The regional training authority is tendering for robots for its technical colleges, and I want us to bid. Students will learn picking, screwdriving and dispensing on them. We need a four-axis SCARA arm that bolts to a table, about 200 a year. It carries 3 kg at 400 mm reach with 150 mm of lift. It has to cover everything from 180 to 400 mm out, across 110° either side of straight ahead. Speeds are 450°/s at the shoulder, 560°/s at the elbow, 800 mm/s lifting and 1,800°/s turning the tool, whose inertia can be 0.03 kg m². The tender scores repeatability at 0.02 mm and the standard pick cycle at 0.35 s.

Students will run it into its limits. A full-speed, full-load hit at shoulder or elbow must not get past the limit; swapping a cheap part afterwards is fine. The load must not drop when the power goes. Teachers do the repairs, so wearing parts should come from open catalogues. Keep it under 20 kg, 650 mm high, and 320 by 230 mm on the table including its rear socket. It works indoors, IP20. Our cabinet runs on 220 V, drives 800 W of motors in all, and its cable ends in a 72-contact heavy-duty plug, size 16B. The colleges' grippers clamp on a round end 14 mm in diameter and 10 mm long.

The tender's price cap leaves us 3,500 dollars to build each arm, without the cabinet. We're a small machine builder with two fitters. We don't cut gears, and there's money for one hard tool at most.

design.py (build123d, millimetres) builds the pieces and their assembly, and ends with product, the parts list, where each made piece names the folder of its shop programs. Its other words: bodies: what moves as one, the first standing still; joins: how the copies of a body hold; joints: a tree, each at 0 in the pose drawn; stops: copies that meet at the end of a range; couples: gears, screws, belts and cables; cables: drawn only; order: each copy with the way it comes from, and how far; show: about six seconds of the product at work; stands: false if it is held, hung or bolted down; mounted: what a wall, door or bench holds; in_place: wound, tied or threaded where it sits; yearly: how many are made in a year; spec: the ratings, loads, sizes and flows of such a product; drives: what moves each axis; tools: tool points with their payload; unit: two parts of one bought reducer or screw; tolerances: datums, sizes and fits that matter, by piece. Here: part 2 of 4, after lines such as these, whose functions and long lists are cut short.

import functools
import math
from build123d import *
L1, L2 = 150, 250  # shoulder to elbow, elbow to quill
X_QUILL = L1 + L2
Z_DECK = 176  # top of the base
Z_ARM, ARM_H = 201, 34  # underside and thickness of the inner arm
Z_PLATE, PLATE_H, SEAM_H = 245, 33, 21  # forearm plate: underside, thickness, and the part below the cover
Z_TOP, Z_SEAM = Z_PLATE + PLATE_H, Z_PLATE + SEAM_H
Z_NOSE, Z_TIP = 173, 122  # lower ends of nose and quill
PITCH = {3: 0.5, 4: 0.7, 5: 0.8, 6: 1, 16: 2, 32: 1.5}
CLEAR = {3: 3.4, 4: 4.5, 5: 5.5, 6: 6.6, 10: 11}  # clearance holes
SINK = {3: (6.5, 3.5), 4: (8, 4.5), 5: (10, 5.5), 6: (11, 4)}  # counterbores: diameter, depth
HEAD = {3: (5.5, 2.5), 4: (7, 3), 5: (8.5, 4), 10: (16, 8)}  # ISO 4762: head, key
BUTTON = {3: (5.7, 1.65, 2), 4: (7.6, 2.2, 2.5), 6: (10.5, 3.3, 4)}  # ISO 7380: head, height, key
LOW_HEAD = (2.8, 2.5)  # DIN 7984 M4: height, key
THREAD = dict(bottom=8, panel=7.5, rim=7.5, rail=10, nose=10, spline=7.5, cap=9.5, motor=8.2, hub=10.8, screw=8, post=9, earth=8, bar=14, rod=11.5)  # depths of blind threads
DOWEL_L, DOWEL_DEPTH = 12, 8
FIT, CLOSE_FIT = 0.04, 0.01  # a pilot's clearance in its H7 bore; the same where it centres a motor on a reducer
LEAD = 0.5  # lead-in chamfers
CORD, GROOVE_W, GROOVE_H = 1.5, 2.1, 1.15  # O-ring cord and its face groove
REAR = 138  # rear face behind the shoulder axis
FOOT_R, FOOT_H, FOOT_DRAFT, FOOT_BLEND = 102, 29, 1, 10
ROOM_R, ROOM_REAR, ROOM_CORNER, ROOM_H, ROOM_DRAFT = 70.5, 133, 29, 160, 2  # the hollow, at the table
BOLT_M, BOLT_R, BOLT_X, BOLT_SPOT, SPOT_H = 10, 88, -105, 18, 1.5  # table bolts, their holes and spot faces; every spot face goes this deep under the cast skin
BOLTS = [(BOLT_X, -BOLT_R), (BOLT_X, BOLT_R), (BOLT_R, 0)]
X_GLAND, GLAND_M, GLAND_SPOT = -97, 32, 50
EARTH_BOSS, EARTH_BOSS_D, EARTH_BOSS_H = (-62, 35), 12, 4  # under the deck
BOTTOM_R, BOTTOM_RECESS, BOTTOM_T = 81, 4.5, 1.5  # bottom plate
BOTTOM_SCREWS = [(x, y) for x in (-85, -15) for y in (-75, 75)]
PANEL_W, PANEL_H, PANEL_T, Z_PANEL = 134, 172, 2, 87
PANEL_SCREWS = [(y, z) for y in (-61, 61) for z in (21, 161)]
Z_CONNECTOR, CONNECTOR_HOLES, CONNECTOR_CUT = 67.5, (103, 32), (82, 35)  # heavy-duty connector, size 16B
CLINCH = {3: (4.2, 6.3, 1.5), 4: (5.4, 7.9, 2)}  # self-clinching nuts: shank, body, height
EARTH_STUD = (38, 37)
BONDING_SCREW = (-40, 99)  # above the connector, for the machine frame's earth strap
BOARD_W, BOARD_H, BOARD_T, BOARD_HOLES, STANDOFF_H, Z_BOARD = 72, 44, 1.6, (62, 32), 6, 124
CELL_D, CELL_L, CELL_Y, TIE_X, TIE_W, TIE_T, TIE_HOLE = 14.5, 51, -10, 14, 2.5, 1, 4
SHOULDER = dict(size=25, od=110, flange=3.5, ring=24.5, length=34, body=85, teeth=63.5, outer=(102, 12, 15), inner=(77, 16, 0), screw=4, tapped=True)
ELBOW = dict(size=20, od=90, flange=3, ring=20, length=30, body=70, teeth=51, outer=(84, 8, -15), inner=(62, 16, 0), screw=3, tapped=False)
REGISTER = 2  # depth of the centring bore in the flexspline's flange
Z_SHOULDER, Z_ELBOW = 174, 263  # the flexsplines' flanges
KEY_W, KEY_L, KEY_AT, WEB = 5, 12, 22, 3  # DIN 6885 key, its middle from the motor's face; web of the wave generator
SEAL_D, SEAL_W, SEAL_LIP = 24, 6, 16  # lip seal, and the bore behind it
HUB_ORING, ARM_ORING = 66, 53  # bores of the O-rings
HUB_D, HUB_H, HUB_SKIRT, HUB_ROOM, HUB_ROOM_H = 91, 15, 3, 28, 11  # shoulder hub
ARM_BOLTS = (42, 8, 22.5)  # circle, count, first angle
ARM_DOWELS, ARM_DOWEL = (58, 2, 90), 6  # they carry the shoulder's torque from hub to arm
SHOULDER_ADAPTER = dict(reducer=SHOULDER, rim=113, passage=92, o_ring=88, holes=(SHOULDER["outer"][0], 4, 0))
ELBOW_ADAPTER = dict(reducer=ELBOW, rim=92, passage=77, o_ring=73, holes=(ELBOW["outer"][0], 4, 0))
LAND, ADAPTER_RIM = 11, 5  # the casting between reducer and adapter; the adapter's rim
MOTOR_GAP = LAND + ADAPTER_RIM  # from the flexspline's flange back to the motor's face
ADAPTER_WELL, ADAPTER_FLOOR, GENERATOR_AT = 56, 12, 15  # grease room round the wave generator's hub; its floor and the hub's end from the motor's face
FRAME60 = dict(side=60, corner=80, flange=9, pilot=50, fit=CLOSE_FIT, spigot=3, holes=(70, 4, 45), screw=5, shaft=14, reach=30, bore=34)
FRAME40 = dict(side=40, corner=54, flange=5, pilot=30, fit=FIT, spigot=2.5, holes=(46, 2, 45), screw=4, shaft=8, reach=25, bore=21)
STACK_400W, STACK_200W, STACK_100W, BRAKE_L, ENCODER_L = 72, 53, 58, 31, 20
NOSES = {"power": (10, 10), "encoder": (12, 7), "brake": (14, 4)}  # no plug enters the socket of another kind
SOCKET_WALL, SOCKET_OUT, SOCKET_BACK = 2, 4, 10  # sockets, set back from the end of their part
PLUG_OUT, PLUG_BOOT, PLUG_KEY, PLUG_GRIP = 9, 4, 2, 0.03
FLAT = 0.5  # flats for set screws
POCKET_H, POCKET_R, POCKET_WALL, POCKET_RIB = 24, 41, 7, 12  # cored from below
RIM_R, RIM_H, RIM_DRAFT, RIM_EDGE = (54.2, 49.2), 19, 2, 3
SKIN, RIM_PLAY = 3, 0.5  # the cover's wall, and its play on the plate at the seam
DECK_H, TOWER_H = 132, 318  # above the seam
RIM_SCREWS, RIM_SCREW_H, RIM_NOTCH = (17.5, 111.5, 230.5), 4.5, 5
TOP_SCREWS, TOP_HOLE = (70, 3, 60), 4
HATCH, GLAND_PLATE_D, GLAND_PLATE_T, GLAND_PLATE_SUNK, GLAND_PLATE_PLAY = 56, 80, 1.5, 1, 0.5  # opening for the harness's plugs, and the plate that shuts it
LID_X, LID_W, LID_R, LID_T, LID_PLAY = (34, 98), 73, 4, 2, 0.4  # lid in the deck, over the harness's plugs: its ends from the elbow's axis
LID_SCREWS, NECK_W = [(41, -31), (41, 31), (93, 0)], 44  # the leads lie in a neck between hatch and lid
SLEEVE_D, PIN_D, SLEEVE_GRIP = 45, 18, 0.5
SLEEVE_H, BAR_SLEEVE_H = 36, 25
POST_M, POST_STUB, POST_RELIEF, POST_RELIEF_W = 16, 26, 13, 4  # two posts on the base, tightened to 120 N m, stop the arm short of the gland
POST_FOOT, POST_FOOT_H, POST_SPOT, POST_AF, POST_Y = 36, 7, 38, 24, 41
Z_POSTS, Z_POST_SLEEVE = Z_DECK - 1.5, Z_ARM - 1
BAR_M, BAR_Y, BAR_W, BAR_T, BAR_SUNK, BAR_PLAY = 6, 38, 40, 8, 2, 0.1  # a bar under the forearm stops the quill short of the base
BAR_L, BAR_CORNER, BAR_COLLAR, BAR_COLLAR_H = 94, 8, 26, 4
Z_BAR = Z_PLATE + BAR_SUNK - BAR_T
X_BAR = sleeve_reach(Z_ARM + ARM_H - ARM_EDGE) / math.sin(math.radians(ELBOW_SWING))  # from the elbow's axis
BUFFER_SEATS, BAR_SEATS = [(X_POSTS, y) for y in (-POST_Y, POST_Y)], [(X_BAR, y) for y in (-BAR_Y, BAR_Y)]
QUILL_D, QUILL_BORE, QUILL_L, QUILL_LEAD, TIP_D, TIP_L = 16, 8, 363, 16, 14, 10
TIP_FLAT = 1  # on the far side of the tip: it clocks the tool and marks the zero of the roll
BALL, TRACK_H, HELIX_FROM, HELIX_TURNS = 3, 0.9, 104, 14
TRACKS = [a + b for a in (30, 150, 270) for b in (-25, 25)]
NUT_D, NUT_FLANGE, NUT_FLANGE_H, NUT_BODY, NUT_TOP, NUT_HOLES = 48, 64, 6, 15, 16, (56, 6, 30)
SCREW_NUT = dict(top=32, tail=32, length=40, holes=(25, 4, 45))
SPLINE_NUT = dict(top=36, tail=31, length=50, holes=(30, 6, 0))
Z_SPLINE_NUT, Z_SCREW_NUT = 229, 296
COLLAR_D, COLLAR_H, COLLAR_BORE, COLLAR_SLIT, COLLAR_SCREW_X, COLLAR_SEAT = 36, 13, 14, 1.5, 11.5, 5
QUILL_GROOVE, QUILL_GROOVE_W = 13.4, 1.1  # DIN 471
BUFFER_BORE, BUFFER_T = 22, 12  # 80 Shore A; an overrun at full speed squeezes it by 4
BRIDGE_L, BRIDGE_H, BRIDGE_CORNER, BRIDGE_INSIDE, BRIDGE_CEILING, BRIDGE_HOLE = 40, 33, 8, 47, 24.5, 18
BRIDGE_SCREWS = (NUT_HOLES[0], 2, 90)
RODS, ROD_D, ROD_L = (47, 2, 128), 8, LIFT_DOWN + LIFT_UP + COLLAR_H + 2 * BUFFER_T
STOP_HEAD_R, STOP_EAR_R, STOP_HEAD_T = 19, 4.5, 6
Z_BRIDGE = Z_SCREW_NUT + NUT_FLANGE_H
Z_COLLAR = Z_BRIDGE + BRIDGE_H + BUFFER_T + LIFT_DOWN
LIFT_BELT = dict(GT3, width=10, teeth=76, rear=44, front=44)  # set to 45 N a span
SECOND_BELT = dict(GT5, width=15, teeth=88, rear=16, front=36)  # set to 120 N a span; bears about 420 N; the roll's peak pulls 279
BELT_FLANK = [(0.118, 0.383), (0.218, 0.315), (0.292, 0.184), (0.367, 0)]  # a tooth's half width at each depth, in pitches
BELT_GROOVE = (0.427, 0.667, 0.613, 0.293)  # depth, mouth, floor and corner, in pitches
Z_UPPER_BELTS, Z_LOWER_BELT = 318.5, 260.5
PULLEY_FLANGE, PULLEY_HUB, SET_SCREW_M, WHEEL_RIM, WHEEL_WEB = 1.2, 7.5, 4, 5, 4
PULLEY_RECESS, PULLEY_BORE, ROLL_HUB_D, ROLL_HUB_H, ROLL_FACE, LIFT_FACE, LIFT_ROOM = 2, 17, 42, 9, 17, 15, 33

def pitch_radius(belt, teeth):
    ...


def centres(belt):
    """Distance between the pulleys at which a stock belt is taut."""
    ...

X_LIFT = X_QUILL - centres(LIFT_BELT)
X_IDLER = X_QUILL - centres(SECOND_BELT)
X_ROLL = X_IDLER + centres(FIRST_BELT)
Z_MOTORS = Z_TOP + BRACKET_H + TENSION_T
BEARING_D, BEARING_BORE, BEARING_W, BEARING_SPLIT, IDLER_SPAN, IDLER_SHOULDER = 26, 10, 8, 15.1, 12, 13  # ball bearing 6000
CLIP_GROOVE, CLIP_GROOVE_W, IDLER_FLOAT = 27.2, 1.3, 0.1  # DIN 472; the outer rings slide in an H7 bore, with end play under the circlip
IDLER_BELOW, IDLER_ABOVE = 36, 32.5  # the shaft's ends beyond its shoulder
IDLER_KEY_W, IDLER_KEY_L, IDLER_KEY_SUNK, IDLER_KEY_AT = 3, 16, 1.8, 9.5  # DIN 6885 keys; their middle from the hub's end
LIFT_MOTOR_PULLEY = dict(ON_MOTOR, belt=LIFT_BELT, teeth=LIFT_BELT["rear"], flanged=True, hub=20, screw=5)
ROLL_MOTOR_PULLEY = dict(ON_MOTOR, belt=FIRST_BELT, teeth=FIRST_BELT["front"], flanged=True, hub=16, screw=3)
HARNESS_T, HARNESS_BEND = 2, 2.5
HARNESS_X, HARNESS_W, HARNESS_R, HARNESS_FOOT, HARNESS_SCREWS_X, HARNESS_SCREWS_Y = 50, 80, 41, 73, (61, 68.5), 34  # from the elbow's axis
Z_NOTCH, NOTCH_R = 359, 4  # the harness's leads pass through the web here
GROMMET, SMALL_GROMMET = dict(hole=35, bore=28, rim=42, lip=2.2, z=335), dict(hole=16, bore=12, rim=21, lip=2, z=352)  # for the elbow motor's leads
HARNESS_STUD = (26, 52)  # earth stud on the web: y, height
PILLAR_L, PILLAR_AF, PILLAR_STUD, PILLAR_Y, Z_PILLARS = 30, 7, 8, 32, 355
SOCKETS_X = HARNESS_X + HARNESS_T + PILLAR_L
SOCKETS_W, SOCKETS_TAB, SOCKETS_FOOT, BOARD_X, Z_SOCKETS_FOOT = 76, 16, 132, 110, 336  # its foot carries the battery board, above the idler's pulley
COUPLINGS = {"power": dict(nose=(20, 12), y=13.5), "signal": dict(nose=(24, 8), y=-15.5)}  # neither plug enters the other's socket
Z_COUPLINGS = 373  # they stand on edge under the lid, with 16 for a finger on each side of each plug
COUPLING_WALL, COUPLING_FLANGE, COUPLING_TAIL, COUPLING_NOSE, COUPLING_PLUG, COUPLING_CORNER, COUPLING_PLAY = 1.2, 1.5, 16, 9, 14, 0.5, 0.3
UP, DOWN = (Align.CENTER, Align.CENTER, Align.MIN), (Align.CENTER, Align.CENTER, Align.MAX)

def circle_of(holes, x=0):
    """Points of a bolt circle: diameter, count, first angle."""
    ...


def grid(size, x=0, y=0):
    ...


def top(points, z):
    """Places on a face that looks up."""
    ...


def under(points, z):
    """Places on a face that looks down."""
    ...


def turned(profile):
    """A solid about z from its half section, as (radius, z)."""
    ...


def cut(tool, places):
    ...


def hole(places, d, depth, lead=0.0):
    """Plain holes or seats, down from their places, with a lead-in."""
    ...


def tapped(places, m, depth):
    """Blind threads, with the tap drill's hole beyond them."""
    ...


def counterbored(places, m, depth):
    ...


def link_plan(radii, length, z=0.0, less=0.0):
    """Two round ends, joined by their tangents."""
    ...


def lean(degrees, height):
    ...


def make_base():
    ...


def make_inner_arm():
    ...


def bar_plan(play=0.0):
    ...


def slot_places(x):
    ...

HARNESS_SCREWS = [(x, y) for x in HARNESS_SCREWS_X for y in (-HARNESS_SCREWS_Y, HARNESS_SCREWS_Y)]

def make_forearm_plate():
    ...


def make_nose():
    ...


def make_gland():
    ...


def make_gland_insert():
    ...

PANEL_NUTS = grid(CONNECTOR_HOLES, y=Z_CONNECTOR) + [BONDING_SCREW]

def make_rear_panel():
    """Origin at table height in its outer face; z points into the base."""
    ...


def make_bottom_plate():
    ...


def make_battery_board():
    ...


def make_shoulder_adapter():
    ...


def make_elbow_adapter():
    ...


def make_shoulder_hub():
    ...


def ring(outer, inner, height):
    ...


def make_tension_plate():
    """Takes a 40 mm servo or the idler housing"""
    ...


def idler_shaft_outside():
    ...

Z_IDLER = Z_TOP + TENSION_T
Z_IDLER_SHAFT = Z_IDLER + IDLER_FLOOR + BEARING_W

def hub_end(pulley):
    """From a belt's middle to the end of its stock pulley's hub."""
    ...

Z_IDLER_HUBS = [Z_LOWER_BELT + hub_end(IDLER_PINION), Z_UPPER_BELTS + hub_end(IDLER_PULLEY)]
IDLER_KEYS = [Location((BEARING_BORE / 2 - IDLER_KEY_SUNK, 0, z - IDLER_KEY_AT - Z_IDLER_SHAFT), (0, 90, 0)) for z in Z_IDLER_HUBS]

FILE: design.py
def make_idler_shaft():
    with BuildPart() as shaft:
        add(turned([(0, -IDLER_BELOW), *idler_shaft_outside(), (0, IDLER_SPAN + IDLER_ABOVE)]))
        cut(make_key(IDLER_KEY_W, IDLER_KEY_L), IDLER_KEYS)
    return shaft.part


# ---- Lift stops
def make_stop_collar():
    side = Location((COLLAR_SCREW_X, 0, COLLAR_H / 2), (-90, 0, 0))
    with BuildPart() as collar:
        Cylinder(COLLAR_D / 2, COLLAR_H, align=UP)
        chamfer(collar.edges().filter_by(GeomType.CIRCLE), LEAD)
        hole(under([(0, 0)], 0), COLLAR_BORE, COLLAR_H)  # square edges, for the quill's shoulder and the circlip
        Box(COLLAR_D, COLLAR_SLIT, COLLAR_H, align=(Align.MIN, Align.CENTER, Align.MIN), mode=Mode.SUBTRACT)
        hole([side], 4, COLLAR_D)  # M4
        hole([side * Location((0, 0, COLLAR_D))], CLEAR[4], COLLAR_D)
        with BuildSketch(Plane(side).offset(COLLAR_SEAT)):  # the head's seat, open to the rim
            with Locations((COLLAR_D / 2, 0)):
                SlotCenterToCenter(COLLAR_D, SINK[4][0])
        extrude(amount=COLLAR_D, mode=Mode.SUBTRACT)
    return collar.part


def make_buffer():
    return ring(COLLAR_D, BUFFER_BORE, BUFFER_T)


def bridge_plan():
    with BuildSketch(mode=Mode.PRIVATE) as plan:
        RectangleRounded(BRIDGE_L, NUT_FLANGE, BRIDGE_CORNER)
    return plan.sketch


def make_stop_bridge():
    """Stands on the screw nut's fixed flange, astride the pulley and its belt."""
    with BuildPart() as bridge:
        extrude(bridge_plan(), amount=BRIDGE_H)
        Box(BRIDGE_L, BRIDGE_INSIDE, BRIDGE_CEILING, align=UP, mode=Mode.SUBTRACT)
        hole(top([(0, 0)], BRIDGE_H), BRIDGE_HOLE, BRIDGE_H)
        hole(top(circle_of(BRIDGE_SCREWS), BRIDGE_H), CLEAR[4], BRIDGE_H)
        counterbored(under(circle_of(RODS), BRIDGE_CEILING), 4, BRIDGE_H)
    return bridge.part


def make_stop_rod():
    with BuildPart() as rod:
        Cylinder(ROD_D / 2, ROD_L, align=UP)
        tapped(under([(0, 0)], 0) + top([(0, 0)], ROD_L), 4, THREAD["rod"])
    return rod.part


def stop_head_plan():
    with BuildSketch(mode=Mode.PRIVATE) as plan:
        with PolarLocations(0, RODS[1], RODS[2]):
            add(link_plan((STOP_HEAD_R, STOP_EAR_R), RODS[0] / 2))
    return plan.sketch


def make_stop_head():
    with BuildPart() as head:
        extrude(stop_head_plan(), amount=STOP_HEAD_T)
        hole(under(circle_of(RODS), 0), CLEAR[4], STOP_HEAD_T)
    return head.part


# ---- End stops of shoulder and elbow
POST_H = Z_POST_SLEEVE - Z_POSTS


def post_stub():
    r, relief = POST_M / 2, POST_RELIEF / 2
    return [(r - 1.2, -POST_STUB), (r, 1.2 - POST_STUB), (r, -POST_RELIEF_W), (relief, -POST_RELIEF_W), (relief, 0)]


def post_upper():
    """Foot, the round that takes the hexagon, and the pin."""
    foot, body, pin, end = POST_FOOT / 2, POST_AF / 2 + 1.5, PIN_D / 2, POST_H + SLEEVE_H
    return [(foot, 0), (foot, POST_FOOT_H), (body, POST_FOOT_H), (body, POST_H), (pin + 1, POST_H), (pin, POST_H + 1), (pin, end - 1), (pin - 1, end)]


def post_hexagon():
    with BuildSketch(mode=Mode.PRIVATE) as plan:
        RegularPolygon(POST_AF / 2, 6, major_radius=False)
    return plan.sketch


def make_buffer_post():
    """Origin under its foot."""
    with BuildPart() as post:
        add(turned([(0, -POST_STUB), *post_stub(), *post_upper(), (0, POST_H + SLEEVE_H)]))
        with BuildSketch(Plane.XY.offset(POST_FOOT_H)):
            Circle(POST_FOOT / 2)
            add(post_hexagon(), mode=Mode.SUBTRACT)
        extrude(amount=POST_H - POST_FOOT_H, mode=Mode.SUBTRACT)
    return post.part


def make_buffer_bar():
    """Origin on the pin's axis, in the face from which it stands out."""
    pin, end = PIN_D / 2, BAR_COLLAR_H + BAR_SLEEVE_H
    with BuildPart() as bar:
        extrude(bar_plan(BAR_PLAY), amount=-BAR_T)
        add(turned([(0, 0), (BAR_COLLAR / 2, 0), (BAR_COLLAR / 2, BAR_COLLAR_H), (pin, BAR_COLLAR_H), (pin, end - 1), (pin - 1, end), (0, end)]))
        counterbored(top([(0, y) for _, y in BAR_SEATS], 0), BAR_M, BAR_T)
    return bar.part


def make_buffer_sleeve():
    return ring(SLEEVE_D, PIN_D - SLEEVE_GRIP, SLEEVE_H)


def make_elbow_buffer_sleeve():
    return ring(SLEEVE_D, PIN_D - SLEEVE_GRIP, BAR_SLEEVE_H)


# ---- Harness bracket and socket bracket
HARNESS_H = Z_SEAM + DECK_H - SKIN - Z_TOP
SOCKETS_H = Z_TOP + HARNESS_H - Z_SOCKETS_FOOT
PILLARS = [(y, Z_PILLARS) for y in (-PILLAR_Y, PILLAR_Y)]
BOARD_STANDOFFS = grid(BOARD_HOLES[::-1], BOARD_X)


def z_bend(foot, web, head, height, t, bend, width):
    """A foot from x = foot to the web's near face, the web, and a head the other way to x = head, with its underside at height."""
    way = math.copysign(1, web - foot)
    with BuildPart(mode=Mode.PRIVATE) as strip:
        with BuildSketch(Plane.XZ) as section:
            with BuildLine():
                Polyline((foot, 0), (web + way * t, 0), (web + way * t, height), (head, height), (head, height + t), (web, height + t), (web, t), (foot, t), close=True)
            make_face()
            for at, r in (((web, t), bend), ((web + way * t, 0), bend + t), ((web + way * t, height), bend), ((web, height + t), bend + t)):
                fillet(section.vertices().sort_by_distance(at)[0], r)
        extrude(amount=width / 2, both=True)
    return strip.part


def on_web(x, points, foot):
    """Places (y, height above the table) on a bracket's web, looking toward the elbow's axis."""
    return [Location((x, y, z - foot), (0, -90, 0)) for y, z in points]


def coupling_place(spec):
    return on_web(SOCKETS_X, [(spec["y"], Z_COUPLINGS)], Z_SOCKETS_FOOT)[0]


def coupling_size(spec, play=0.0):
    return [side + 2 * COUPLING_WALL + play for side in spec["nose"]]


def make_harness_bracket():
    """Origin on the elbow axis, on the forearm plate."""
    shelf = HARNESS_H - HARNESS_T
    with BuildPart() as bracket:
        add(z_bend(HARNESS_FOOT, HARNESS_X + HARNESS_T, 0, shelf, HARNESS_T, HARNESS_BEND, HARNESS_W))
        with Locations((0, 0, shelf)):
            Cylinder(HARNESS_R, HARNESS_T, align=UP)
        hole(under([(0, 0)], shelf), HATCH, HARNESS_T)
        with BuildSketch(Plane.YZ):
            with Locations((0, Z_NOTCH - Z_TOP)):
                RectangleRounded(NECK_W, HARNESS_H, NOTCH_R, align=(Align.CENTER, Align.MIN))
        extrude(amount=HARNESS_FOOT, mode=Mode.SUBTRACT)
        hole(under(circle_of(TOP_SCREWS) + LID_SCREWS[:2], shelf), CLINCH[3][0], HARNESS_T)
        hole(under(HARNESS_SCREWS, 0), CLEAR[4], HARNESS_T)
        hole(on_web(HARNESS_X, [(0, GROMMET["z"])], Z_TOP), GROMMET["hole"], HARNESS_T)
        hole(on_web(HARNESS_X, PILLARS, Z_TOP), CLINCH[4][0], HARNESS_T)
        hole(on_web(HARNESS_X, [HARNESS_STUD], 0), 4, HARNESS_T)
    return bracket.part


def make_socket_bracket():
    """Origin on the elbow axis, level with its underside. The tab at its top carries the lid's front."""
    back, face, under_tab = SOCKETS_X, SOCKETS_X + HARNESS_T, SOCKETS_H - HARNESS_T
    with BuildPart() as bracket:
        with BuildSketch(Plane.XZ) as section:
            Polygon((back, 0), (SOCKETS_FOOT, 0), (SOCKETS_FOOT, HARNESS_T), (face, HARNESS_T), (face, under_tab), (LID_X[1], under_tab), (LID_X[1], SOCKETS_H), (back, SOCKETS_H), align=None)
            fillet(section.vertices().group_by(Axis.X)[1], HARNESS_BEND)
            fillet(section.vertices().group_by(Axis.X)[0], HARNESS_BEND + HARNESS_T)
        extrude(amount=SOCKETS_W / 2, both=True)
        with Locations(*top([(back, side * (SOCKETS_W + SOCKETS_TAB) / 2) for side in (-1, 1)], under_tab - HARNESS_BEND)):
            Box(SOCKETS_FOOT, SOCKETS_W, SOCKETS_H, align=UP, mode=Mode.SUBTRACT)
        hole(under(BOARD_STANDOFFS, 0) + under(LID_SCREWS[2:], under_tab), CLINCH[3][0], HARNESS_T)
        hole(on_web(back, PILLARS, Z_SOCKETS_FOOT), CLEAR[4], HARNESS_T)
        hole(on_web(back, [(0, SMALL_GROMMET["z"])], Z_SOCKETS_FOOT), SMALL_GROMMET["hole"], HARNESS_T)
        for spec in COUPLINGS.values():
            with BuildSketch(Plane(coupling_place(spec))):
                RectangleRounded(*coupling_size(spec, COUPLING_PLAY), COUPLING_CORNER)
            extrude(amount=-HARNESS_T, mode=Mode.SUBTRACT)
    return bracket.part


# ---- Bought: strain wave reducers, without their teeth, rollers, the oval of the cam and the Oldham coupling inside it
def raceway(spec, play):
    """The crossed rollers' track between the two rings."""
    r, z = spec["body"] / 2 + play, (spec["flange"] + spec["ring"]) / 2
    return [(r, z - 3), (r + 3, z), (r, z + 3)]


def make_flexspline(spec):
    od, hat, cup = (spec["od"] - FIT) / 2, spec["body"] / 2, spec["teeth"] / 2
    with BuildPart() as spline:
        add(turned([(hat, 0), (od, 0), (od, spec["flange"]), (hat, spec["flange"]), (hat, REGISTER + 0.6), (cup, REGISTER + 0.6), (cup, spec["length"] - 1),
                    (cup - 0.6, spec["length"] - 1), (cup - 0.6, REGISTER), (hat, REGISTER)]))
        hole(under(circle_of(spec["outer"]), 0), CLEAR[spec["screw"]], spec["flange"])
    return spline.part


def make_output_bearing(spec):
    od, bore, m = (spec["od"] - FIT) / 2, spec["body"] / 2 + 0.05, spec["screw"]
    with BuildPart() as outer:
        add(turned([(od - LEAD, spec["flange"]), (od, spec["flange"] + LEAD), (od, spec["ring"] - LEAD), (od - LEAD, spec["ring"]), (bore, spec["ring"]), *raceway(spec, 0.05)[::-1], (bore, spec["flange"])]))
        hole(under(circle_of(spec["outer"]), spec["flange"]), m if spec["tapped"] else CLEAR[m], 16 if spec["tapped"] else spec["ring"])
    return outer.part


def make_circular_spline(spec):
    body, mesh, start, end = (spec["body"] - FIT) / 2, spec["teeth"] / 2 + 0.05, spec["flange"] + 0.5, spec["length"]
    with BuildPart() as spline:
        add(turned([(body, start), *raceway(spec, -FIT / 2), (body, end - LEAD), (body - LEAD, end), (mesh, end), (mesh, end - 9), (mesh + 1, end - 9), (mesh + 1, start)]))
        hole(top(circle_of(spec["inner"]), end), spec["screw"], 12)
    return spline.part


SHAFT_END = FRAME60["reach"] - MOTOR_GAP


def make_wave_generator(spec):
    shaft, cam, start, end = FRAME60["shaft"] / 2, spec["teeth"] / 2 - 0.65, GENERATOR_AT - MOTOR_GAP, spec["length"] - 1
    with BuildPart() as generator:
        add(turned([(shaft + LEAD, start), (12, start), (12, end - 7), (cam, end - 7), (cam, end), (8.5, end), (8.5, SHAFT_END + WEB), (CLEAR[5] / 2, SHAFT_END + WEB), (CLEAR[5] / 2, SHAFT_END),
                    (shaft, SHAFT_END), (shaft, start + LEAD)]))
        with Locations((0, 0, start)):
            Box(shaft + 2.3, KEY_W, SHAFT_END - start, align=(Align.MIN, Align.CENTER, Align.MIN), mode=Mode.SUBTRACT)
    return generator.part


def make_key(width, length):
    with BuildPart() as key:
        with BuildSketch():
            SlotOverall(length, width)
        extrude(amount=width)
    return key.part


KEY_PLACE = Location((FRAME60["shaft"] / 2 - 3, 0, KEY_AT), (0, 90, 0))


def make_shaft_seal():
    r, od, w = FRAME60["shaft"] / 2, SEAL_D / 2, SEAL_W
    return turned([(r + 1.3, 0), (od - 0.3, 0), (od, 0.5), (od, w - 0.5), (od - 0.3, w), (od - 1.3, w), (od - 1.3, 1.7), (r + 1.8, 1.7), (r + 2.2, w - 1), (r + 1.4, w - 0.3), (r, w - 1.7), (r + 1.2, 1.7)])


def make_o_ring(bore):
    with BuildPart() as o_ring:
        Torus((bore + CORD) / 2, CORD / 2)
    return o_ring.part


# ---- Bought: AC servos, origin in the flange's face, shaft along z, sockets toward x
def motor_outline(frame, less=0.0):
    notch = frame["holes"][0] / 2 * math.sqrt(0.5) - HEAD[frame["screw"]][0] / 2 - 1
    with BuildSketch(mode=Mode.PRIVATE) as outline:
        Rectangle(frame["side"] - less, frame["side"] - less)
        with PolarLocations(0, 4):
            with Locations((notch, notch)):
                RectangleRounded(20, 20, 3, align=(Align.MIN, Align.MIN), mode=Mode.SUBTRACT)
    return outline.sketch


def socket_place(frame, end, y, way):
    """The mouth of a socket near the end of a motor's part; its plug's cable leaves along way."""
    return Plane((frame["side"] / 2 + SOCKET_OUT, y, SOCKET_BACK - end), x_dir=way, z_dir=(1, 0, 0)).location


def plug_nose(size, depth, grip=0.0):
    """One corner is cut as its key."""
    with BuildPart(mode=Mode.PRIVATE) as nose:
        Box(size[0] + grip, size[1] + grip, depth, align=DOWN)
        chamfer(nose.edges().filter_by(Axis.Z).sort_by_distance((*size, 0))[0], PLUG_KEY)
    return nose.part


def socket_size(kind):
    return [side + 2 * SOCKET_WALL for side in NOSES[kind]]


def socket(kind, place):
    with Locations(place):
        Box(*socket_size(kind), SOCKET_OUT + 1, align=DOWN)
    cut(plug_nose(NOSES[kind], SOCKET_OUT - 0.5), [place])

def make_motor_plug(kind):
    with BuildPart() as plug:
        Box(*socket_size(kind), PLUG_OUT, align=UP)
        chamfer(plug.edges().group_by(Axis.Z)[-1], 1)
        add(plug_nose(NOSES[kind], SOCKET_OUT - 0.5, PLUG_GRIP))
        with Locations(Location((0, 0, PLUG_OUT / 2), (0, 90, 0))):
            Cylinder(3.5, socket_size(kind)[0] / 2 + PLUG_BOOT, align=UP)
    return plug.part


def make_motor_stator(frame, stack, place):
    with BuildPart() as stator:
        with BuildSketch():
            Rectangle(frame["side"], frame["side"])
            Circle(frame["corner"] / 2, mode=Mode.INTERSECT)
        extrude(amount=-frame["flange"])
        extrude(motor_outline(frame), amount=stack, dir=(0, 0, -1))
        Cylinder((frame["pilot"] - frame["fit"]) / 2, frame["spigot"], align=UP)
        hole(top(circle_of(frame["holes"]), 0), CLEAR[frame["screw"]], frame["flange"])
        hole(top([(0, 0)], frame["spigot"]), frame["shaft"] + 0.05, 2 * stack)
        hole(top([(0, 0)], -frame["flange"] - 3), frame["bore"], stack - 2 * frame["flange"] - 3)
        socket("power", place)
    return stator.part


def make_motor_rotor(frame, stack, brake=0):
    with BuildPart() as rotor:
        with Locations((0, 0, frame["reach"])):
            Cylinder(frame["shaft"] / 2, frame["reach"] + stack + brake + 9, align=DOWN)
        chamfer(rotor.edges().group_by(Axis.Z)[-1], LEAD)
        with Locations((0, 0, -frame["flange"] - 3.05)):  # magnets
            Cylinder(frame["bore"] / 2 - 0.5, stack - 2 * frame["flange"] - 3.1, align=DOWN)
        with Locations((0, 0, -stack - brake - 7)):  # code disc
            Cylinder(frame["bore"] / 2 + 1, 2, align=DOWN)
        if brake:
            with Locations((0, 0, -stack - 5)):  # friction disc
                Cylinder(frame["bore"] / 2 + 3, 3, align=DOWN)
        if frame is FRAME60:
            cut(make_key(KEY_W, KEY_L), [KEY_PLACE])
            hole(top([(0, 0)], frame["reach"]), 5, 14)  # M5
        else:
            with Locations((frame["shaft"] / 2 - FLAT, 0, frame["spigot"] + 0.5)):
                Box(2, frame["shaft"], frame["reach"], align=(Align.MIN, Align.CENTER, Align.MIN), mode=Mode.SUBTRACT)
    return rotor.part


def make_motor_encoder(frame, start, place):
    with BuildPart() as encoder:
        extrude(motor_outline(frame, 1).moved(Location((0, 0, -start))), amount=ENCODER_L, dir=(0, 0, -1))
        chamfer(encoder.edges().group_by(Axis.Z)[0], 1)
        hole(top([(0, 0)], -start), frame["bore"] + 5, ENCODER_L - 7)
        socket("encoder", place)
    return encoder.part


def make_motor_brake(place):
    with BuildPart() as brake:
        extrude(motor_outline(FRAME40).moved(Location((0, 0, -STACK_100W))), amount=BRAKE_L, dir=(0, 0, -1))
        hole(top([(0, 0)], -STACK_100W), FRAME40["shaft"] + 1, BRAKE_L)
        hole(top([(0, 0)], -STACK_100W - 4.8), FRAME40["bore"] + 7, 3.4)
        socket("brake", place)
    return brake.part


SOCKETS = {
    "shoulder power": socket_place(FRAME60, STACK_400W, 11, (0, 0, -1)),
    "shoulder encoder": socket_place(FRAME60, STACK_400W + ENCODER_L, -11, (0, 0, -1)),
    "elbow power": socket_place(FRAME60, STACK_200W, 11, (0, -1, 0)),
    "elbow encoder": socket_place(FRAME60, STACK_200W + ENCODER_L, -11, (0, 1, 0)),
    "roll power": socket_place(FRAME40, STACK_100W, 0, (0, 1, 0)),
    "roll brake": socket_place(FRAME40, STACK_100W + BRAKE_L, 0, (0, 1, 0)),
    "roll encoder": socket_place(FRAME40, STACK_100W + BRAKE_L + ENCODER_L, 0, (0, 1, 0)),
    "lift power": socket_place(FRAME40, STACK_100W, 0, (0, -1, 0)),
    "lift brake": socket_place(FRAME40, STACK_100W + BRAKE_L, 0, (0, -1, 0)),
    "lift encoder": socket_place(FRAME40, STACK_100W + BRAKE_L + ENCODER_L, 0, (0, -1, 0)),
}


# ---- Bought: couplings of the harness, without their contacts; origin on the web, z toward the plug
def make_coupling_socket(spec):
    width, height = coupling_size(spec)
    with BuildPart() as housing:
        with BuildSketch():
            RectangleRounded(width, height, COUPLING_CORNER)
        extrude(amount=-COUPLING_TAIL)
        Box(width, height + 4, COUPLING_FLANGE, align=UP)
        with BuildSketch(Plane.YZ):  # barbs behind the web
            Polygon((height / 2, -HARNESS_T), (height / 2, -HARNESS_T - 3), (height / 2 + 0.6, -HARNESS_T), align=None)
            mirror(about=Plane.YZ)
        extrude(amount=3, both=True)
        cut(plug_nose(spec["nose"], COUPLING_NOSE), top([(0, 0)], COUPLING_FLANGE))
    return housing.part


def make_coupling_plug(spec):
    with BuildPart() as plug:
        with Locations((0, 0, COUPLING_FLANGE)):
            Box(*coupling_size(spec), COUPLING_PLUG, align=UP)
            add(plug_nose(spec["nose"], COUPLING_NOSE, PLUG_GRIP))
        chamfer(plug.edges().group_by(Axis.Z)[-1], 1)
    return plug.part


# ---- Bought: ball screw spline
def track_places():
    return [((QUILL_D + BALL) / 2 - TRACK_H) * Vector(1, 0, 0).rotate(Axis.Z, a) for a in TRACKS]


def make_quill():
    r, centre = (QUILL_D - 0.02) / 2, (QUILL_D + BALL) / 2 - TRACK_H
    stub, shoulder, groove = COLLAR_BORE / 2, Z_COLLAR - Z_TIP, Z_COLLAR + COLLAR_H - Z_TIP  # the collar's seat
    with BuildPart() as quill:
        add(turned([(QUILL_BORE / 2, 0), (TIP_D / 2 - LEAD, 0), (TIP_D / 2, LEAD), (TIP_D / 2, 4), (TIP_D / 2 - 0.5, 4), (TIP_D / 2 - 0.5, 5.5), (TIP_D / 2, 5.5), (TIP_D / 2, TIP_L),
                    (r - LEAD, TIP_L), (r, TIP_L + LEAD), (r, shoulder), (stub, shoulder), (stub, groove), (QUILL_GROOVE / 2, groove), (QUILL_GROOVE / 2, groove + QUILL_GROOVE_W),
                    (stub, groove + QUILL_GROOVE_W), (stub, QUILL_L - LEAD), (stub - LEAD, QUILL_L), (QUILL_BORE / 2, QUILL_L)]))
        with Locations((0, TIP_D / 2 - TIP_FLAT, 0)):
            Box(TIP_D, TIP_D, TIP_L, align=(Align.CENTER, Align.MIN, Align.MIN), mode=Mode.SUBTRACT)
        # the helical track covers the upper part only
        with BuildSketch(Plane.XZ, mode=Mode.PRIVATE) as section:
            with Locations((centre + 0.3, 0)):
                Circle(BALL / 2)
        turn = sweep(section.sketch, Helix(QUILL_LEAD, QUILL_LEAD, centre + 0.3, mode=Mode.PRIVATE), is_frenet=True, mode=Mode.PRIVATE)
        for k in range(HELIX_TURNS):
            cut(turn, [Location((0, 0, HELIX_FROM + k * QUILL_LEAD))])
        with Locations(*track_places()):
            Cylinder(BALL / 2, QUILL_L, align=UP, mode=Mode.SUBTRACT)
    return quill.part


def nut_race(play):
    r = NUT_D / 2 - 5 + play
    return [(r, -NUT_BODY), (r, -10), (r + 2.5, -7.5), (r + 2.5, -1.5), (r, 1), (r, NUT_FLANGE_H)]


def make_nut_ring():
    """The outer ring of a nut's angular contact bearing."""
    r = (NUT_D - FIT) / 2
    with BuildPart() as outer:
        add(turned(nut_race(0.03) + [(NUT_FLANGE / 2, NUT_FLANGE_H), (NUT_FLANGE / 2, 0), (r, 0), (r, LEAD - NUT_BODY), (r - LEAD, -NUT_BODY)]))
        hole(under(circle_of(NUT_HOLES), 0), CLEAR[4], NUT_FLANGE_H)
    return outer.part


def make_quill_nut(spec):
    head, tail, end = (spec["top"] - FIT) / 2, spec["tail"] / 2, NUT_TOP - spec["length"]
    with BuildPart() as nut:
        add(turned([(QUILL_D / 2, end), (tail, end), (tail, -NUT_BODY), *nut_race(0), (head, NUT_FLANGE_H), (head, NUT_TOP - LEAD), (head - LEAD, NUT_TOP), (QUILL_D / 2, NUT_TOP)]))
        hole(top(circle_of(spec["holes"]), NUT_TOP), 4, 9)  # M4
        if spec is SPLINE_NUT:
            with Locations(*[p + Vector(0, 0, end + 3) for p in track_places()]):  # rows of balls
                Cylinder(BALL / 2 - 0.02, spec["length"] - 6, align=UP)
    return nut.part


# ---- Bought: belts and stock pulleys
def make_belt(belt):
    """Origin on the front pulley's axis, in the middle of its width."""
    pitch, width, teeth = belt["pitch"], belt["width"], belt["teeth"]
    length, c, r1, r2 = pitch * teeth, centres(belt), pitch_radius(belt, belt["rear"]), pitch_radius(belt, belt["front"])
    a = math.asin((r1 - r2) / c)
    wrap, run = r2 * (math.pi / 2 - a), c * math.cos(a)

    def at(s, h):
        """s along the loop from its front, h outside the pitch line."""
        s = (s + length / 2) % length - length / 2
        side, s = math.copysign(1, s), abs(s)
        t = min(s, wrap) / r2 + max(s - wrap - run, 0) / r1
        along = min(max(s - wrap, 0), run) / run
        r = r2 + (r1 - r2) * along + h
        return -c * along + r * math.cos(t), side * r * math.sin(t)

    half = [(pitch * u, -belt["line"] - pitch * depth) for u, depth in BELT_FLANK]
    inside = [at(k * pitch + u, h) for k in range(teeth) for u, h in [(-u, h) for u, h in half[::-1]] + half]
    with BuildPart() as loop:
        extrude(Face(link_plan((r1, r2), c, less=-belt["back"]).wire().moved(Location((-c, 0, -width / 2))), [Wire.make_polygon([(x, y, -width / 2) for x, y in inside])]), amount=width, dir=(0, 0, 1))
    return loop.part


def pulley_tip(belt, teeth):
    return pitch_radius(belt, teeth) - belt["line"]


def toothed(belt, teeth, start, face):
    """A pulley's rim, with the belt maker's round grooves."""
    depth, mouth, floor, corner = (belt["pitch"] * size for size in BELT_GROOVE)
    with BuildSketch(mode=Mode.PRIVATE) as groove:
        Polygon((0.3, mouth / 2), (-depth, floor / 2), (-depth, -floor / 2), (0.3, -mouth / 2), align=None)
        fillet(groove.vertices().sort_by(Axis.X)[:2], corner)
    with BuildPart(mode=Mode.PRIVATE) as rim:
        with BuildSketch(Plane.XY.offset(start)):
            Circle(pulley_tip(belt, teeth))
            with PolarLocations(pulley_tip(belt, teeth), teeth):
                add(groove.sketch, mode=Mode.SUBTRACT)
        extrude(amount=face)
    return rim.part


def set_screw_places(start=(0, 0)):
    return [Location((0, 0, PULLEY_HUB / 2), (0, 0, turn)) * Location((r, 0, 0), (0, 90, 0)) for turn, r in zip((0, 90), start)]


def set_screw_tips(spec):
    """One bears on the flat or the key, the other on the shaft's round."""
    return spec["tip"], spec["bore"] / 2


def make_stock_pulley(spec):
    """Origin in the hub's end, the teeth above it."""
    tip, start, face = pulley_tip(spec["belt"], spec["teeth"]), PULLEY_HUB + PULLEY_FLANGE, spec["belt"]["width"] + 1
    with BuildPart() as pulley:
        add(toothed(spec["belt"], spec["teeth"], start, face))
        if spec["flanged"]:
            with Locations((0, 0, PULLEY_HUB), (0, 0, start + face)):
                Cylinder(round(tip + 2), PULLEY_FLANGE, align=UP)
        else:  # a web between rim and hub
            hole(under([(0, 0)], start) + top([(0, 0)], start + face), 2 * round(tip - WHEEL_RIM), (face - WHEEL_WEB) / 2)
        Cylinder(spec["hub"] / 2, PULLEY_HUB if spec["flanged"] else start + face, align=UP)
        hole(under([(0, 0)], 0), spec["bore"], 3 * face)
        if spec["keyed"]:
            Box(spec["tip"] + 0.2, IDLER_KEY_W, 3 * face, align=(Align.MIN, Align.CENTER, Align.MIN), mode=Mode.SUBTRACT)
        with Locations(*set_screw_places()):
            Cylinder(SET_SCREW_M / 2, spec["hub"], align=UP, mode=Mode.SUBTRACT)
    return pulley.part


def make_set_screws(spec):
    with BuildPart() as screws:
        for place in set_screw_places(set_screw_tips(spec)):
            with Locations(place):
                Cylinder(SET_SCREW_M / 2, spec["screw"], align=UP)
            with BuildSketch(Plane(place).offset(spec["screw"])):
                RegularPolygon(SET_SCREW_M / 4, 6, major_radius=False)
            extrude(amount=-spec["screw"] / 2, mode=Mode.SUBTRACT)
    return screws.part


# The pulleys on the quill's nuts are stock pulleys too, bored and drilled by their maker: origin on the nut's face
ROLL_TOP, LIFT_TOP = ROLL_HUB_H + ROLL_FACE - PULLEY_RECESS, LIFT_FACE - PULLEY_RECESS


def nut_seat(nut):
    hole(under([(0, 0)], -PULLEY_RECESS), nut["top"], PULLEY_RECESS, LEAD)
    hole(under([(0, 0)], 0), PULLEY_BORE, ROLL_TOP)


def make_roll_pulley():
    with BuildPart() as pulley:
        add(toothed(SECOND_BELT, SECOND_BELT["front"], ROLL_TOP - ROLL_FACE, ROLL_FACE))
        with Locations((0, 0, -PULLEY_RECESS)):
            Cylinder(ROLL_HUB_D / 2, ROLL_HUB_H, align=UP)
        nut_seat(SPLINE_NUT)
        counterbored(top(circle_of(SPLINE_NUT["holes"]), ROLL_TOP), 4, ROLL_TOP)
    return pulley.part


def make_lift_pulley():
    with BuildPart() as pulley:
        add(toothed(LIFT_BELT, LIFT_BELT["front"], -PULLEY_RECESS, LIFT_FACE))
        nut_seat(SCREW_NUT)
        hole(top([(0, 0)], LIFT_TOP), LIFT_ROOM, SINK[4][1])
        hole(top(circle_of(SCREW_NUT["holes"]), LIFT_TOP), CLEAR[4], LIFT_TOP)
    return pulley.part


# ---- Bought: circlips
def make_quill_circlip():
    inner, lug, back, eye, gap = QUILL_GROOVE / 2, 3.5, 2.1, 1.7, 3.3
    across = gap / 2 + eye
    with BuildPart() as clip:
        with BuildSketch() as flat:
            with Locations((0, 0.2 * back)):
                Circle(inner + 0.8 * back)
            with Locations((-across, -0.6 * inner), (across, -0.6 * inner)):
                Rectangle(2 * eye, inner + lug, align=(Align.CENTER, Align.MAX))
            Circle(inner + lug, mode=Mode.INTERSECT)
            Circle(inner, mode=Mode.SUBTRACT)
            Rectangle(gap, inner + 2 * lug, align=(Align.CENTER, Align.MAX), mode=Mode.SUBTRACT)
            fillet(flat.vertices(), 0.15 * back)
            with Locations(*[(side * across, -math.sqrt((inner + lug - eye) ** 2 - across ** 2)) for side in (-1, 1)]):
                Circle(eye / 2, mode=Mode.SUBTRACT)
        extrude(amount=QUILL_GROOVE_W - 0.1)
    return clip.part


def make_circlip():
    outer, lug, back, eye, gap = CLIP_GROOVE / 2, 4.7, 2.8, 2, 5.3
    reach, across = outer - lug + eye, gap / 2 + eye
    turn = math.asin(across / reach)
    with BuildPart() as clip:
        with BuildSketch() as flat:
            Circle(outer + back)
            with Locations((0, -0.2 * back)):
                Circle(outer - 0.8 * back, mode=Mode.SUBTRACT)
            with Locations(Location((0, 0, 0), (0, 0, math.degrees(turn)))):
                with Locations((-gap / 4, -outer)):
                    Rectangle(2 * eye + gap / 2, 2 * lug)
            mirror(about=Plane.YZ)
            Circle(outer, mode=Mode.INTERSECT)
            Rectangle(gap, 2 * outer, align=(Align.CENTER, Align.MAX), mode=Mode.SUBTRACT)
            fillet(flat.vertices(), 0.2 * back)
            with Locations(*[(side * across, -reach * math.cos(turn)) for side in (-1, 1)]):
                Circle(eye / 2, mode=Mode.SUBTRACT)
        extrude(amount=CLIP_GROOVE_W - 0.1)
    return clip.part


# ---- Bought: heavy-duty connector 16B, origin on the panel, z outward
HOOD, HOOD_H, INSERT, INSERT_BACK, INSERT_FRONT, LEVER_PIVOT = (93, 43), 27, (78, 34), 8, 37, (24, 14)


def make_connector_housing():
    with BuildPart() as housing:
        with BuildSketch():
            RectangleRounded(CONNECTOR_HOLES[0] + 10, HOOD[1], 5)
        extrude(amount=4)
        with BuildSketch():
            RectangleRounded(*HOOD, 5)
        extrude(amount=HOOD_H)
        with Locations(*[Location((x, 0, LEVER_PIVOT[1]), (90, 0, 0)) for x in (-LEVER_PIVOT[0], LEVER_PIVOT[0])]):
            Cylinder(2.5, HOOD[1] + 9)
            with Locations((0, 0, HOOD[1] / 2 + 5), (0, 0, -HOOD[1] / 2 - 5)):
                Cylinder(4.5, 1.5)
        with BuildSketch():
            RectangleRounded(*INSERT, 2)
        extrude(amount=HOOD_H, mode=Mode.SUBTRACT)
        hole(under(grid(CONNECTOR_HOLES), 0), CLEAR[4], 4)
    return housing.part


def make_connector_seal():
    with BuildPart() as seal:
        with BuildSketch(Plane.XY.offset(HOOD_H)):
            RectangleRounded(HOOD[0] - 1, HOOD[1] - 1, 5)
            RectangleRounded(*CONNECTOR_CUT, 2, mode=Mode.SUBTRACT)
        extrude(amount=4.5)
    return seal.part


def make_connector_insert():
    with BuildPart() as insert:
        with BuildSketch(Plane.XY.offset(-INSERT_BACK)):
            RectangleRounded(*INSERT, 2)
        extrude(amount=INSERT_BACK + INSERT_FRONT)
        with Locations((0, 0, INSERT_FRONT)):
            with GridLocations(6, 5.2, 12, 6):
                Box(2.6, 2.6, 6, align=DOWN, mode=Mode.SUBTRACT)
            with Locations(*[(x, y) for x in (-INSERT[0] / 2, INSERT[0] / 2) for y in (-9, -3, 5)]):  # keyways
                Box(3, 2, 8, align=DOWN, mode=Mode.SUBTRACT)
    return insert.part


def make_connector_lever():
    x, z = LEVER_PIVOT
    inner, t, handle = HOOD[1] / 2 + 2.5, 1.5, CONNECTOR_HOLES[0] / 2 + 6
    with BuildPart() as lever:
        with BuildSketch(Plane.XZ) as cheek:
            Polygon((x - 7, z - 6), (handle + t, z - 3), (handle + t, z + 8), (x + 11, z + 12), (x + 7, z + 29), (x - 3, z + 29), (x - 3, z + 25), (x + 2, z + 24), (x + 2, z + 17), (x - 7, z + 9), align=None)
            fillet(cheek.vertices().filter_by(lambda v: v.X < handle), 1.5)
            with Locations(LEVER_PIVOT):
                Circle(2.5, mode=Mode.SUBTRACT)
        extrude(amount=inner + t, both=True)
        Box(2 * handle, 2 * inner, 6 * z + 10, mode=Mode.SUBTRACT)
        with Locations((handle, 0, z + 3)):  # thumb grip
            Box(t, 26, 9, align=(Align.MIN, Align.CENTER, Align.MIN))
    return lever.part


# ---- Bought: small parts
def make_cap_screw(m, length, low=False):
    head, (height, key) = HEAD[m][0], LOW_HEAD if low else (m, HEAD[m][1])
    with BuildPart() as screw:
        add(turned([(0, -length), (0.38 * m, -length), (m / 2, 0.12 * m - length), (m / 2, 0), (head / 2, 0), (head / 2, height - 0.1 * m), (head / 2 - 0.1 * m, height), (0, height)]))
        with BuildSketch(Plane.XY.offset(height)):
            RegularPolygon(key / 2, 6, major_radius=False)
        extrude(amount=-0.55 * m, mode=Mode.SUBTRACT)
    return screw.part


def make_button_screw(m, length):
    head, height, key = BUTTON[m]
    with BuildPart() as screw:
        with BuildSketch(Plane.XZ):
            with BuildLine():
                Polyline((0.2 * head, height), (0, height), (0, -length), (0.38 * m, -length), (m / 2, 0.12 * m - length), (m / 2, 0), (head / 2, 0), (head / 2, 0.15 * height))
                ThreePointArc((head / 2, 0.15 * height), (0.37 * head, 0.68 * height), (0.2 * head, height))
            make_face()
        revolve(axis=Axis.Z)
        with BuildSketch(Plane.XY.offset(height)):
            RegularPolygon(key / 2, 6, major_radius=False)
        extrude(amount=-0.6 * height, mode=Mode.SUBTRACT)
    return screw.part


def make_nut(flats, m, height):
    with BuildPart() as nut:
        with BuildSketch():
            RegularPolygon(flats / 2, 6, major_radius=False)
            Circle(m / 2, mode=Mode.SUBTRACT)
        extrude(amount=height)
    return nut.part


def make_lock_nut():
    """ISO 10511 M4."""
    with BuildPart() as nut:
        add(make_nut(7, 4, 3.2))
        add(turned([(2, 3.2), (3.3, 3.2), (3.3, 4.5), (2.8, 5), (2, 5)]))
    return nut.part


def make_clinch_nut(m):
    shank, body, height = CLINCH[m]
    return turned([(m / 2, -0.9), (shank / 2, -0.9), (shank / 2, 0), (body / 2, 0), (body / 2, height), (m / 2, height)])


def make_pillar():
    """Male-female hexagon standoff M4; origin at its shoulder."""
    undercut = 1.5 * PITCH[4]
    with BuildPart() as pillar:
        Cylinder(0.59 * PILLAR_AF, PILLAR_L, align=UP)
        chamfer(pillar.edges().filter_by(GeomType.CIRCLE), 0.08 * PILLAR_AF)
        with BuildSketch():
            RegularPolygon(PILLAR_AF / 2, 6, major_radius=False, rotation=30)
        extrude(amount=PILLAR_L, mode=Mode.INTERSECT)
        hole(top([(0, 0)], PILLAR_L), 4, PILLAR_STUD)  # M4
        Cylinder(2 - 0.65 * PITCH[4], undercut, align=DOWN)
        with Locations((0, 0, -undercut)):
            Cylinder(2, PILLAR_STUD - undercut, align=DOWN)
        chamfer(pillar.edges().group_by(Axis.Z)[0], 0.6 * PITCH[4])
    return pillar.part


def make_pin(d, length):
    return turned([(0, 0), (0.4 * d, 0), (d / 2, 0.1 * d), (d / 2, length - 0.1 * d), (0.4 * d, length), (0, length)])


def make_grommet(spec):
    r, bore, t, rim, lip = spec["hole"] / 2, spec["bore"] / 2, HARNESS_T, spec["rim"] / 2, spec["lip"]
    with BuildPart() as grommet:
        add(turned([(bore, lip), (rim, lip), (rim, 0), (r, 0), (r, -t), (rim, -t), (rim, -t - lip), (bore, -t - lip)]))
        rounds = grommet.edges().filter_by(GeomType.CIRCLE)
        fillet(rounds.filter_by(lambda e: e.radius > r + 1), 0.4 * lip)
        fillet(grommet.edges().filter_by(GeomType.CIRCLE).filter_by(lambda e: abs(e.radius - bore) < 0.01), 0.2 * lip)
    return grommet.part


BARREL, SLEEVE_AT, SLEEVE_L = 4, 7.8, 10.5


def make_ring_terminal():
    with BuildPart() as terminal:
        with BuildSketch():
            Circle(4.25)
            Rectangle(7.6, 3.4, align=(Align.MIN, Align.CENTER))
            Circle(2.15, mode=Mode.SUBTRACT)
        extrude(amount=0.8)
        with BuildSketch(Plane.YZ.offset(7)):
            with Locations((0, BARREL / 2)):
                Circle(BARREL / 2)
                Circle(BARREL / 2 - 0.8, mode=Mode.SUBTRACT)
        extrude(amount=4.8)
    return terminal.part


def make_terminal_sleeve():
    with BuildPart() as sleeve:
        with BuildSketch(Plane.YZ.offset(SLEEVE_AT)):
            with Locations((0, BARREL / 2)):
                Circle(2.45)
                Circle(BARREL / 2 + 0.03, mode=Mode.SUBTRACT)
        extrude(amount=SLEEVE_L)
    return sleeve.part


def make_battery():
    with BuildPart() as cell:
        with BuildSketch(Plane.YZ):
            with Locations((0, CELL_D / 2)):
                Circle(CELL_D / 2)
        extrude(amount=CELL_L / 2, both=True)
        chamfer(cell.faces().filter_by(Plane.YZ).edges(), 0.6)
    return cell.part


def make_cable_tie():
    high = BOARD_T + CELL_D
    with BuildPart() as tie:
        with BuildSketch(Plane.YZ) as band:
            for grow, mode in ((TIE_T, Mode.ADD), (0, Mode.SUBTRACT)):
                with BuildLine():
                    r, middle = CELL_D / 2 + grow, high - CELL_D / 2
                    Polyline((-r, middle), (-r, -grow), (r, -grow), (r, middle))
                    ThreePointArc((r, middle), (0, high + grow), (-r, middle))
                make_face(mode=mode)
        extrude(amount=TIE_W / 2, both=True)
        with Locations((0, 0, high)):
            Box(4.5, 4.5, 3.5, align=UP)
    return tie.part


# ---- Places in the robot
def at(x, z, flip=False, turn=0):
    return Location((x, 0, z), (0, 0, turn)) * Location((0, 0, 0), (180 * flip, 0, 0))


def each(frame, places, shape):
    return [frame * place * shape for place in places]


PANEL = Plane.YZ.offset(-REAR - PANEL_T).location
CONNECTOR = PANEL * Location((0, Z_CONNECTOR, 0), (180, 0, 0))
SOCKET_BRACKET = at(L1, Z_SOCKETS_FOOT)
BOARDS = [PANEL * Location((0, Z_BOARD, STANDOFF_H)), SOCKET_BRACKET * at(BOARD_X, STANDOFF_H, turn=90)]
REDUCER_1, REDUCER_2 = at(0, Z_SHOULDER, turn=180), at(L1, Z_ELBOW, True)
MOTOR_1, MOTOR_2 = (reducer * at(0, -MOTOR_GAP) for reducer in (REDUCER_1, REDUCER_2))
MOTOR_3, MOTOR_4 = at(X_LIFT, Z_MOTORS, True, 90), at(X_ROLL, Z_MOTORS, True, -90)
MOTORS = {"shoulder": MOTOR_1, "elbow": MOTOR_2, "lift": MOTOR_3, "roll": MOTOR_4}
PLUGS = {name: MOTORS[name.split()[0]] * place for name, place in SOCKETS.items()}
HUB, ARM, PLATE, NOSE = at(0, Z_SHOULDER + SHOULDER["length"]), at(0, Z_ARM), at(L1, Z_PLATE), at(X_QUILL, Z_NOSE)
SPLINE, SCREW, BRACKET, IDLER = at(X_QUILL, Z_SPLINE_NUT), at(X_QUILL, Z_SCREW_NUT), at(X_QUILL, Z_TOP), at(X_IDLER, Z_IDLER)
HARNESS, COVER, COLLAR = at(L1, Z_TOP), at(L1, Z_SEAM), at(X_QUILL, Z_COLLAR)
Z_SHELF = Z_TOP + HARNESS_H
GLANDS = [at(X_GLAND, Z_DECK - SPOT_H), at(L1, Z_SHELF)]
COUPLING = {kind: SOCKET_BRACKET * coupling_place(spec) for kind, spec in COUPLINGS.items()}
POSTS, BUFFER_BAR = top(BUFFER_SEATS, Z_POSTS), at(L1 + X_BAR, Z_BAR, True)
BRIDGE, STOP_HEAD = at(X_QUILL, Z_BRIDGE), at(X_QUILL, Z_BRIDGE + BRIDGE_H + ROD_L)
LIFT_PINION_AT = MOTOR_3 * at(0, Z_MOTORS - Z_UPPER_BELTS - hub_end(LIFT_MOTOR_PULLEY))
ROLL_PINION_AT = MOTOR_4 * at(0, Z_MOTORS - Z_UPPER_BELTS - hub_end(ROLL_MOTOR_PULLEY))
IDLER_PINION_AT, IDLER_PULLEY_AT = (at(X_IDLER, z, True) for z in Z_IDLER_HUBS)
BEARINGS = [at(X_IDLER, Z_IDLER_SHAFT - BEARING_W), at(X_IDLER, Z_IDLER_SHAFT + IDLER_SPAN)]
WASHER_T = 0.8
STUDS = [PANEL * Location((*EARTH_STUD, 0), (0, 0, 180)), HARNESS * Location((HARNESS_X, *HARNESS_STUD), (0, 90, 180))]
EARTHS = [STUDS[0] * at(0, PANEL_T), STUDS[1] * at(0, HARNESS_T), Location((*EARTH_BOSS, ROOM_H - EARTH_BOSS_H), (180, 0, 180))]  # rear panel, forearm, base
TERMINALS = [place * at(0, WASHER_T) for place in EARTHS]
SLOT_WASHERS = top(slot_places(X_IDLER), Z_IDLER) + top(slot_places(X_ROLL) + slot_places(X_LIFT), Z_MOTORS)
RIM_SEAT = tuple(r - lean(RIM_DRAFT, RIM_SCREW_H - 2) for r in RIM_R)
HERE = Location()


def ahead(x, points):
    """Places (y, z) on a face that looks toward the quill; x from the elbow's axis."""
    return [Location((L1 + x, y, z), (0, 90, 0)) for y, z in points]


def on_boards(places):
    return [board * place for board in BOARDS for place in places]


def plugs(kind):
    return [place for name, place in PLUGS.items() if name.endswith(kind)]


if __name__ == "__main__":
    cap, button = functools.cache(make_cap_screw), functools.cache(make_button_screw)
    seal, key, tension_plate, nut_ring = make_shaft_seal(), make_key(KEY_W, KEY_L), make_tension_plate(), make_nut_ring()
    assembly = Compound(children=[
        HERE * make_base(),  # Base-1
        *each(HERE, top(BOLTS[:2], FOOT_H - SPOT_H), cap(BOLT_M, FOOT_H - SPOT_H)),  # Table bolt
        at(0, BOTTOM_RECESS - BOTTOM_T) * make_bottom_plate(),  # Bottom plate-1
        *each(HERE, under(BOTTOM_SCREWS, BOTTOM_RECESS - BOTTOM_T), button(4, 8)),  # Bottom screw
        PANEL * make_rear_panel(),  # Rear panel-1
        *each(PANEL, under(PANEL_SCREWS, 0), button(4, 8)),  # Panel screw
        *each(PANEL, top(PANEL_NUTS, PANEL_T), make_clinch_nut(4)),  # Panel nut
        *each(PANEL, under([BONDING_SCREW], 0), button(4, 8)),  # Bonding screw
        CONNECTOR * make_connector_housing(),  # Connector housing-1
        CONNECTOR * make_connector_seal(),  # Connector seal-1
        CONNECTOR * make_connector_insert(),  # Connector insert-1
        *each(CONNECTOR, [at(0, 0), at(0, 0, turn=180)], make_connector_lever()),  # Connector lever
        *each(CONNECTOR, top(grid(CONNECTOR_HOLES), 4), button(4, 8)),  # Connector screw
        *each(HERE, STUDS, make_pin(4, 12)),  # Earth stud
        *each(HERE, EARTHS, ring(9, 4.3, WASHER_T)),  # Earth washer
        *each(HERE, TERMINALS, make_ring_terminal()),  # Earth terminal
        *each(HERE, TERMINALS, make_terminal_sleeve()),  # Earth terminal sleeve
        *each(HERE, [place * at(0, WASHER_T) for place in TERMINALS[:2]], make_lock_nut()),  # Earth nut
        TERMINALS[2] * at(0, WASHER_T) * cap(4, 8),  # Earth screw-1
        *each(HERE, on_boards(top(grid(BOARD_HOLES), -STANDOFF_H)), ring(CLINCH[3][0], 3, STANDOFF_H)),  # Standoff
        *each(HERE, BOARDS, make_battery_board()),  # Battery board
        *each(HERE, on_boards(top(grid(BOARD_HOLES), BOARD_T)), button(3, 6)),  # Board screw
        *each(HERE, on_boards(top([(0, CELL_Y)], BOARD_T)), make_battery()),  # Battery
        *each(HERE, on_boards(top([(-TIE_X, CELL_Y), (TIE_X, CELL_Y)], 0)), make_cable_tie()),  # Cable tie
        *each(HERE, GLANDS, make_gland()),  # Gland
        *each(HERE, [GLANDS[0] * at(0, 0, turn=180), GLANDS[1]], make_gland_insert()),  # Gland insert
        # shoulder
        MOTOR_1 * make_shoulder_adapter(),  # Shoulder adapter-1
        *each(MOTOR_1, under(circle_of(SHOULDER_ADAPTER["holes"]), 0), cap(4, 12)),  # Shoulder adapter screw
        MOTOR_1 * make_motor_stator(FRAME60, STACK_400W, SOCKETS["shoulder power"]),  # Shoulder motor stator-1
        MOTOR_1 * make_motor_rotor(FRAME60, STACK_400W),  # Shoulder motor rotor-1
        MOTOR_1 * make_motor_encoder(FRAME60, STACK_400W, SOCKETS["shoulder encoder"]),  # Shoulder motor encoder-1
        *each(MOTOR_1, under(circle_of(FRAME60["holes"]), -FRAME60["flange"]), cap(5, 16)),  # Shoulder motor screw
        REDUCER_1 * make_wave_generator(SHOULDER),  # Shoulder wave generator-1
        REDUCER_1 * make_flexspline(SHOULDER),  # Shoulder flexspline-1

        REDUCER_1 * make_output_bearing(SHOULDER),  # Shoulder bearing ring-1
        REDUCER_1 * make_circular_spline(SHOULDER),  # Shoulder circular spline-1
        REDUCER_1 * at(0, -GROOVE_H / 2) * make_o_ring(SHOULDER_ADAPTER["o_ring"]),  # Shoulder O-ring-1
        *each(HERE, under(circle_of(SHOULDER["outer"]), Z_SHOULDER - LAND), cap(4, 25)),  # Shoulder reducer screw
        HUB * make_shoulder_hub(),  # Shoulder hub-1
        HUB * at(0, GROOVE_H / 2) * make_o_ring(HUB_ORING),  # Hub O-ring-1
        *each(HUB, top(circle_of(SHOULDER["inner"]), HUB_H - SINK[4][1]), cap(4, 20)),  # Hub screw
        *each(HUB, top(circle_of(ARM_DOWELS), HUB_H - DOWEL_L / 2), make_pin(ARM_DOWEL, DOWEL_L)),  # Arm dowel
        ARM * make_inner_arm(),  # Inner arm-1
        *each(ARM, top(circle_of(ARM_BOLTS), ARM_H - SINK[5][1]), cap(5, 16)),  # Arm screw
        # elbow
        PLATE * make_forearm_plate(),  # Forearm plate-1
        MOTOR_2 * make_elbow_adapter(),  # Elbow adapter-1
        *each(MOTOR_2, under(circle_of(ELBOW_ADAPTER["holes"]), 0), cap(3, 12)),  # Elbow adapter screw
        MOTOR_2 * make_motor_stator(FRAME60, STACK_200W, SOCKETS["elbow power"]),  # Elbow motor stator-1
        MOTOR_2 * make_motor_rotor(FRAME60, STACK_200W),  # Elbow motor rotor-1
        MOTOR_2 * make_motor_encoder(FRAME60, STACK_200W, SOCKETS["elbow encoder"]),  # Elbow motor encoder-1
        *each(MOTOR_2, under(circle_of(FRAME60["holes"]), -FRAME60["flange"]), cap(5, 16)),  # Elbow motor screw
        REDUCER_2 * make_wave_generator(ELBOW),  # Elbow wave generator-1
        REDUCER_2 * make_flexspline(ELBOW),  # Elbow flexspline-1
        REDUCER_2 * make_output_bearing(ELBOW),  # Elbow bearing ring-1
        REDUCER_2 * make_circular_spline(ELBOW),  # Elbow circular spline-1
        REDUCER_2 * at(0, -GROOVE_H / 2) * make_o_ring(ELBOW_ADAPTER["o_ring"]),  # Elbow O-ring-1
        REDUCER_2 * at(0, ELBOW["length"] + GROOVE_H / 2) * make_o_ring(ARM_ORING),  # Arm O-ring-1
        *each(REDUCER_2, top(circle_of(ELBOW["outer"]), ELBOW["ring"]), cap(3, 30)),  # Elbow reducer screw
        *each(ARM, under(circle_of(ELBOW["inner"], L1), POCKET_H + SPOT_H), cap(3, 16)),  # Elbow output screw
        # shared by shoulder and elbow
        *each(HERE, [m * at(0, FRAME60["spigot"] + 0.5) for m in (MOTOR_1, MOTOR_2)], seal),  # Shaft seal
        *each(HERE, [m * KEY_PLACE for m in (MOTOR_1, MOTOR_2)], key),  # Key
        *each(HERE, [r * at(0, SHAFT_END + WEB) for r in (REDUCER_1, REDUCER_2)], ring(15, 5.3, 1)),  # Generator washer
        *each(HERE, [r * at(0, SHAFT_END + WEB + 1) for r in (REDUCER_1, REDUCER_2)], cap(5, 16)),  # Generator screw
        *each(HERE, POSTS, make_buffer_post()),  # Buffer post
        BUFFER_BAR * make_buffer_bar(),  # Buffer bar-1
        *each(PLATE, under(BAR_SEATS, Z_BAR - Z_PLATE + SINK[BAR_M][1]), button(BAR_M, 16)),  # Buffer bar screw
        *each(HERE, [post * at(0, POST_H) for post in POSTS], make_buffer_sleeve()),  # Buffer sleeve
        BUFFER_BAR * at(0, BAR_COLLAR_H) * make_elbow_buffer_sleeve(),  # Elbow buffer sleeve-1
        # nose and spline nut
        NOSE * make_nose(),  # Nose-1
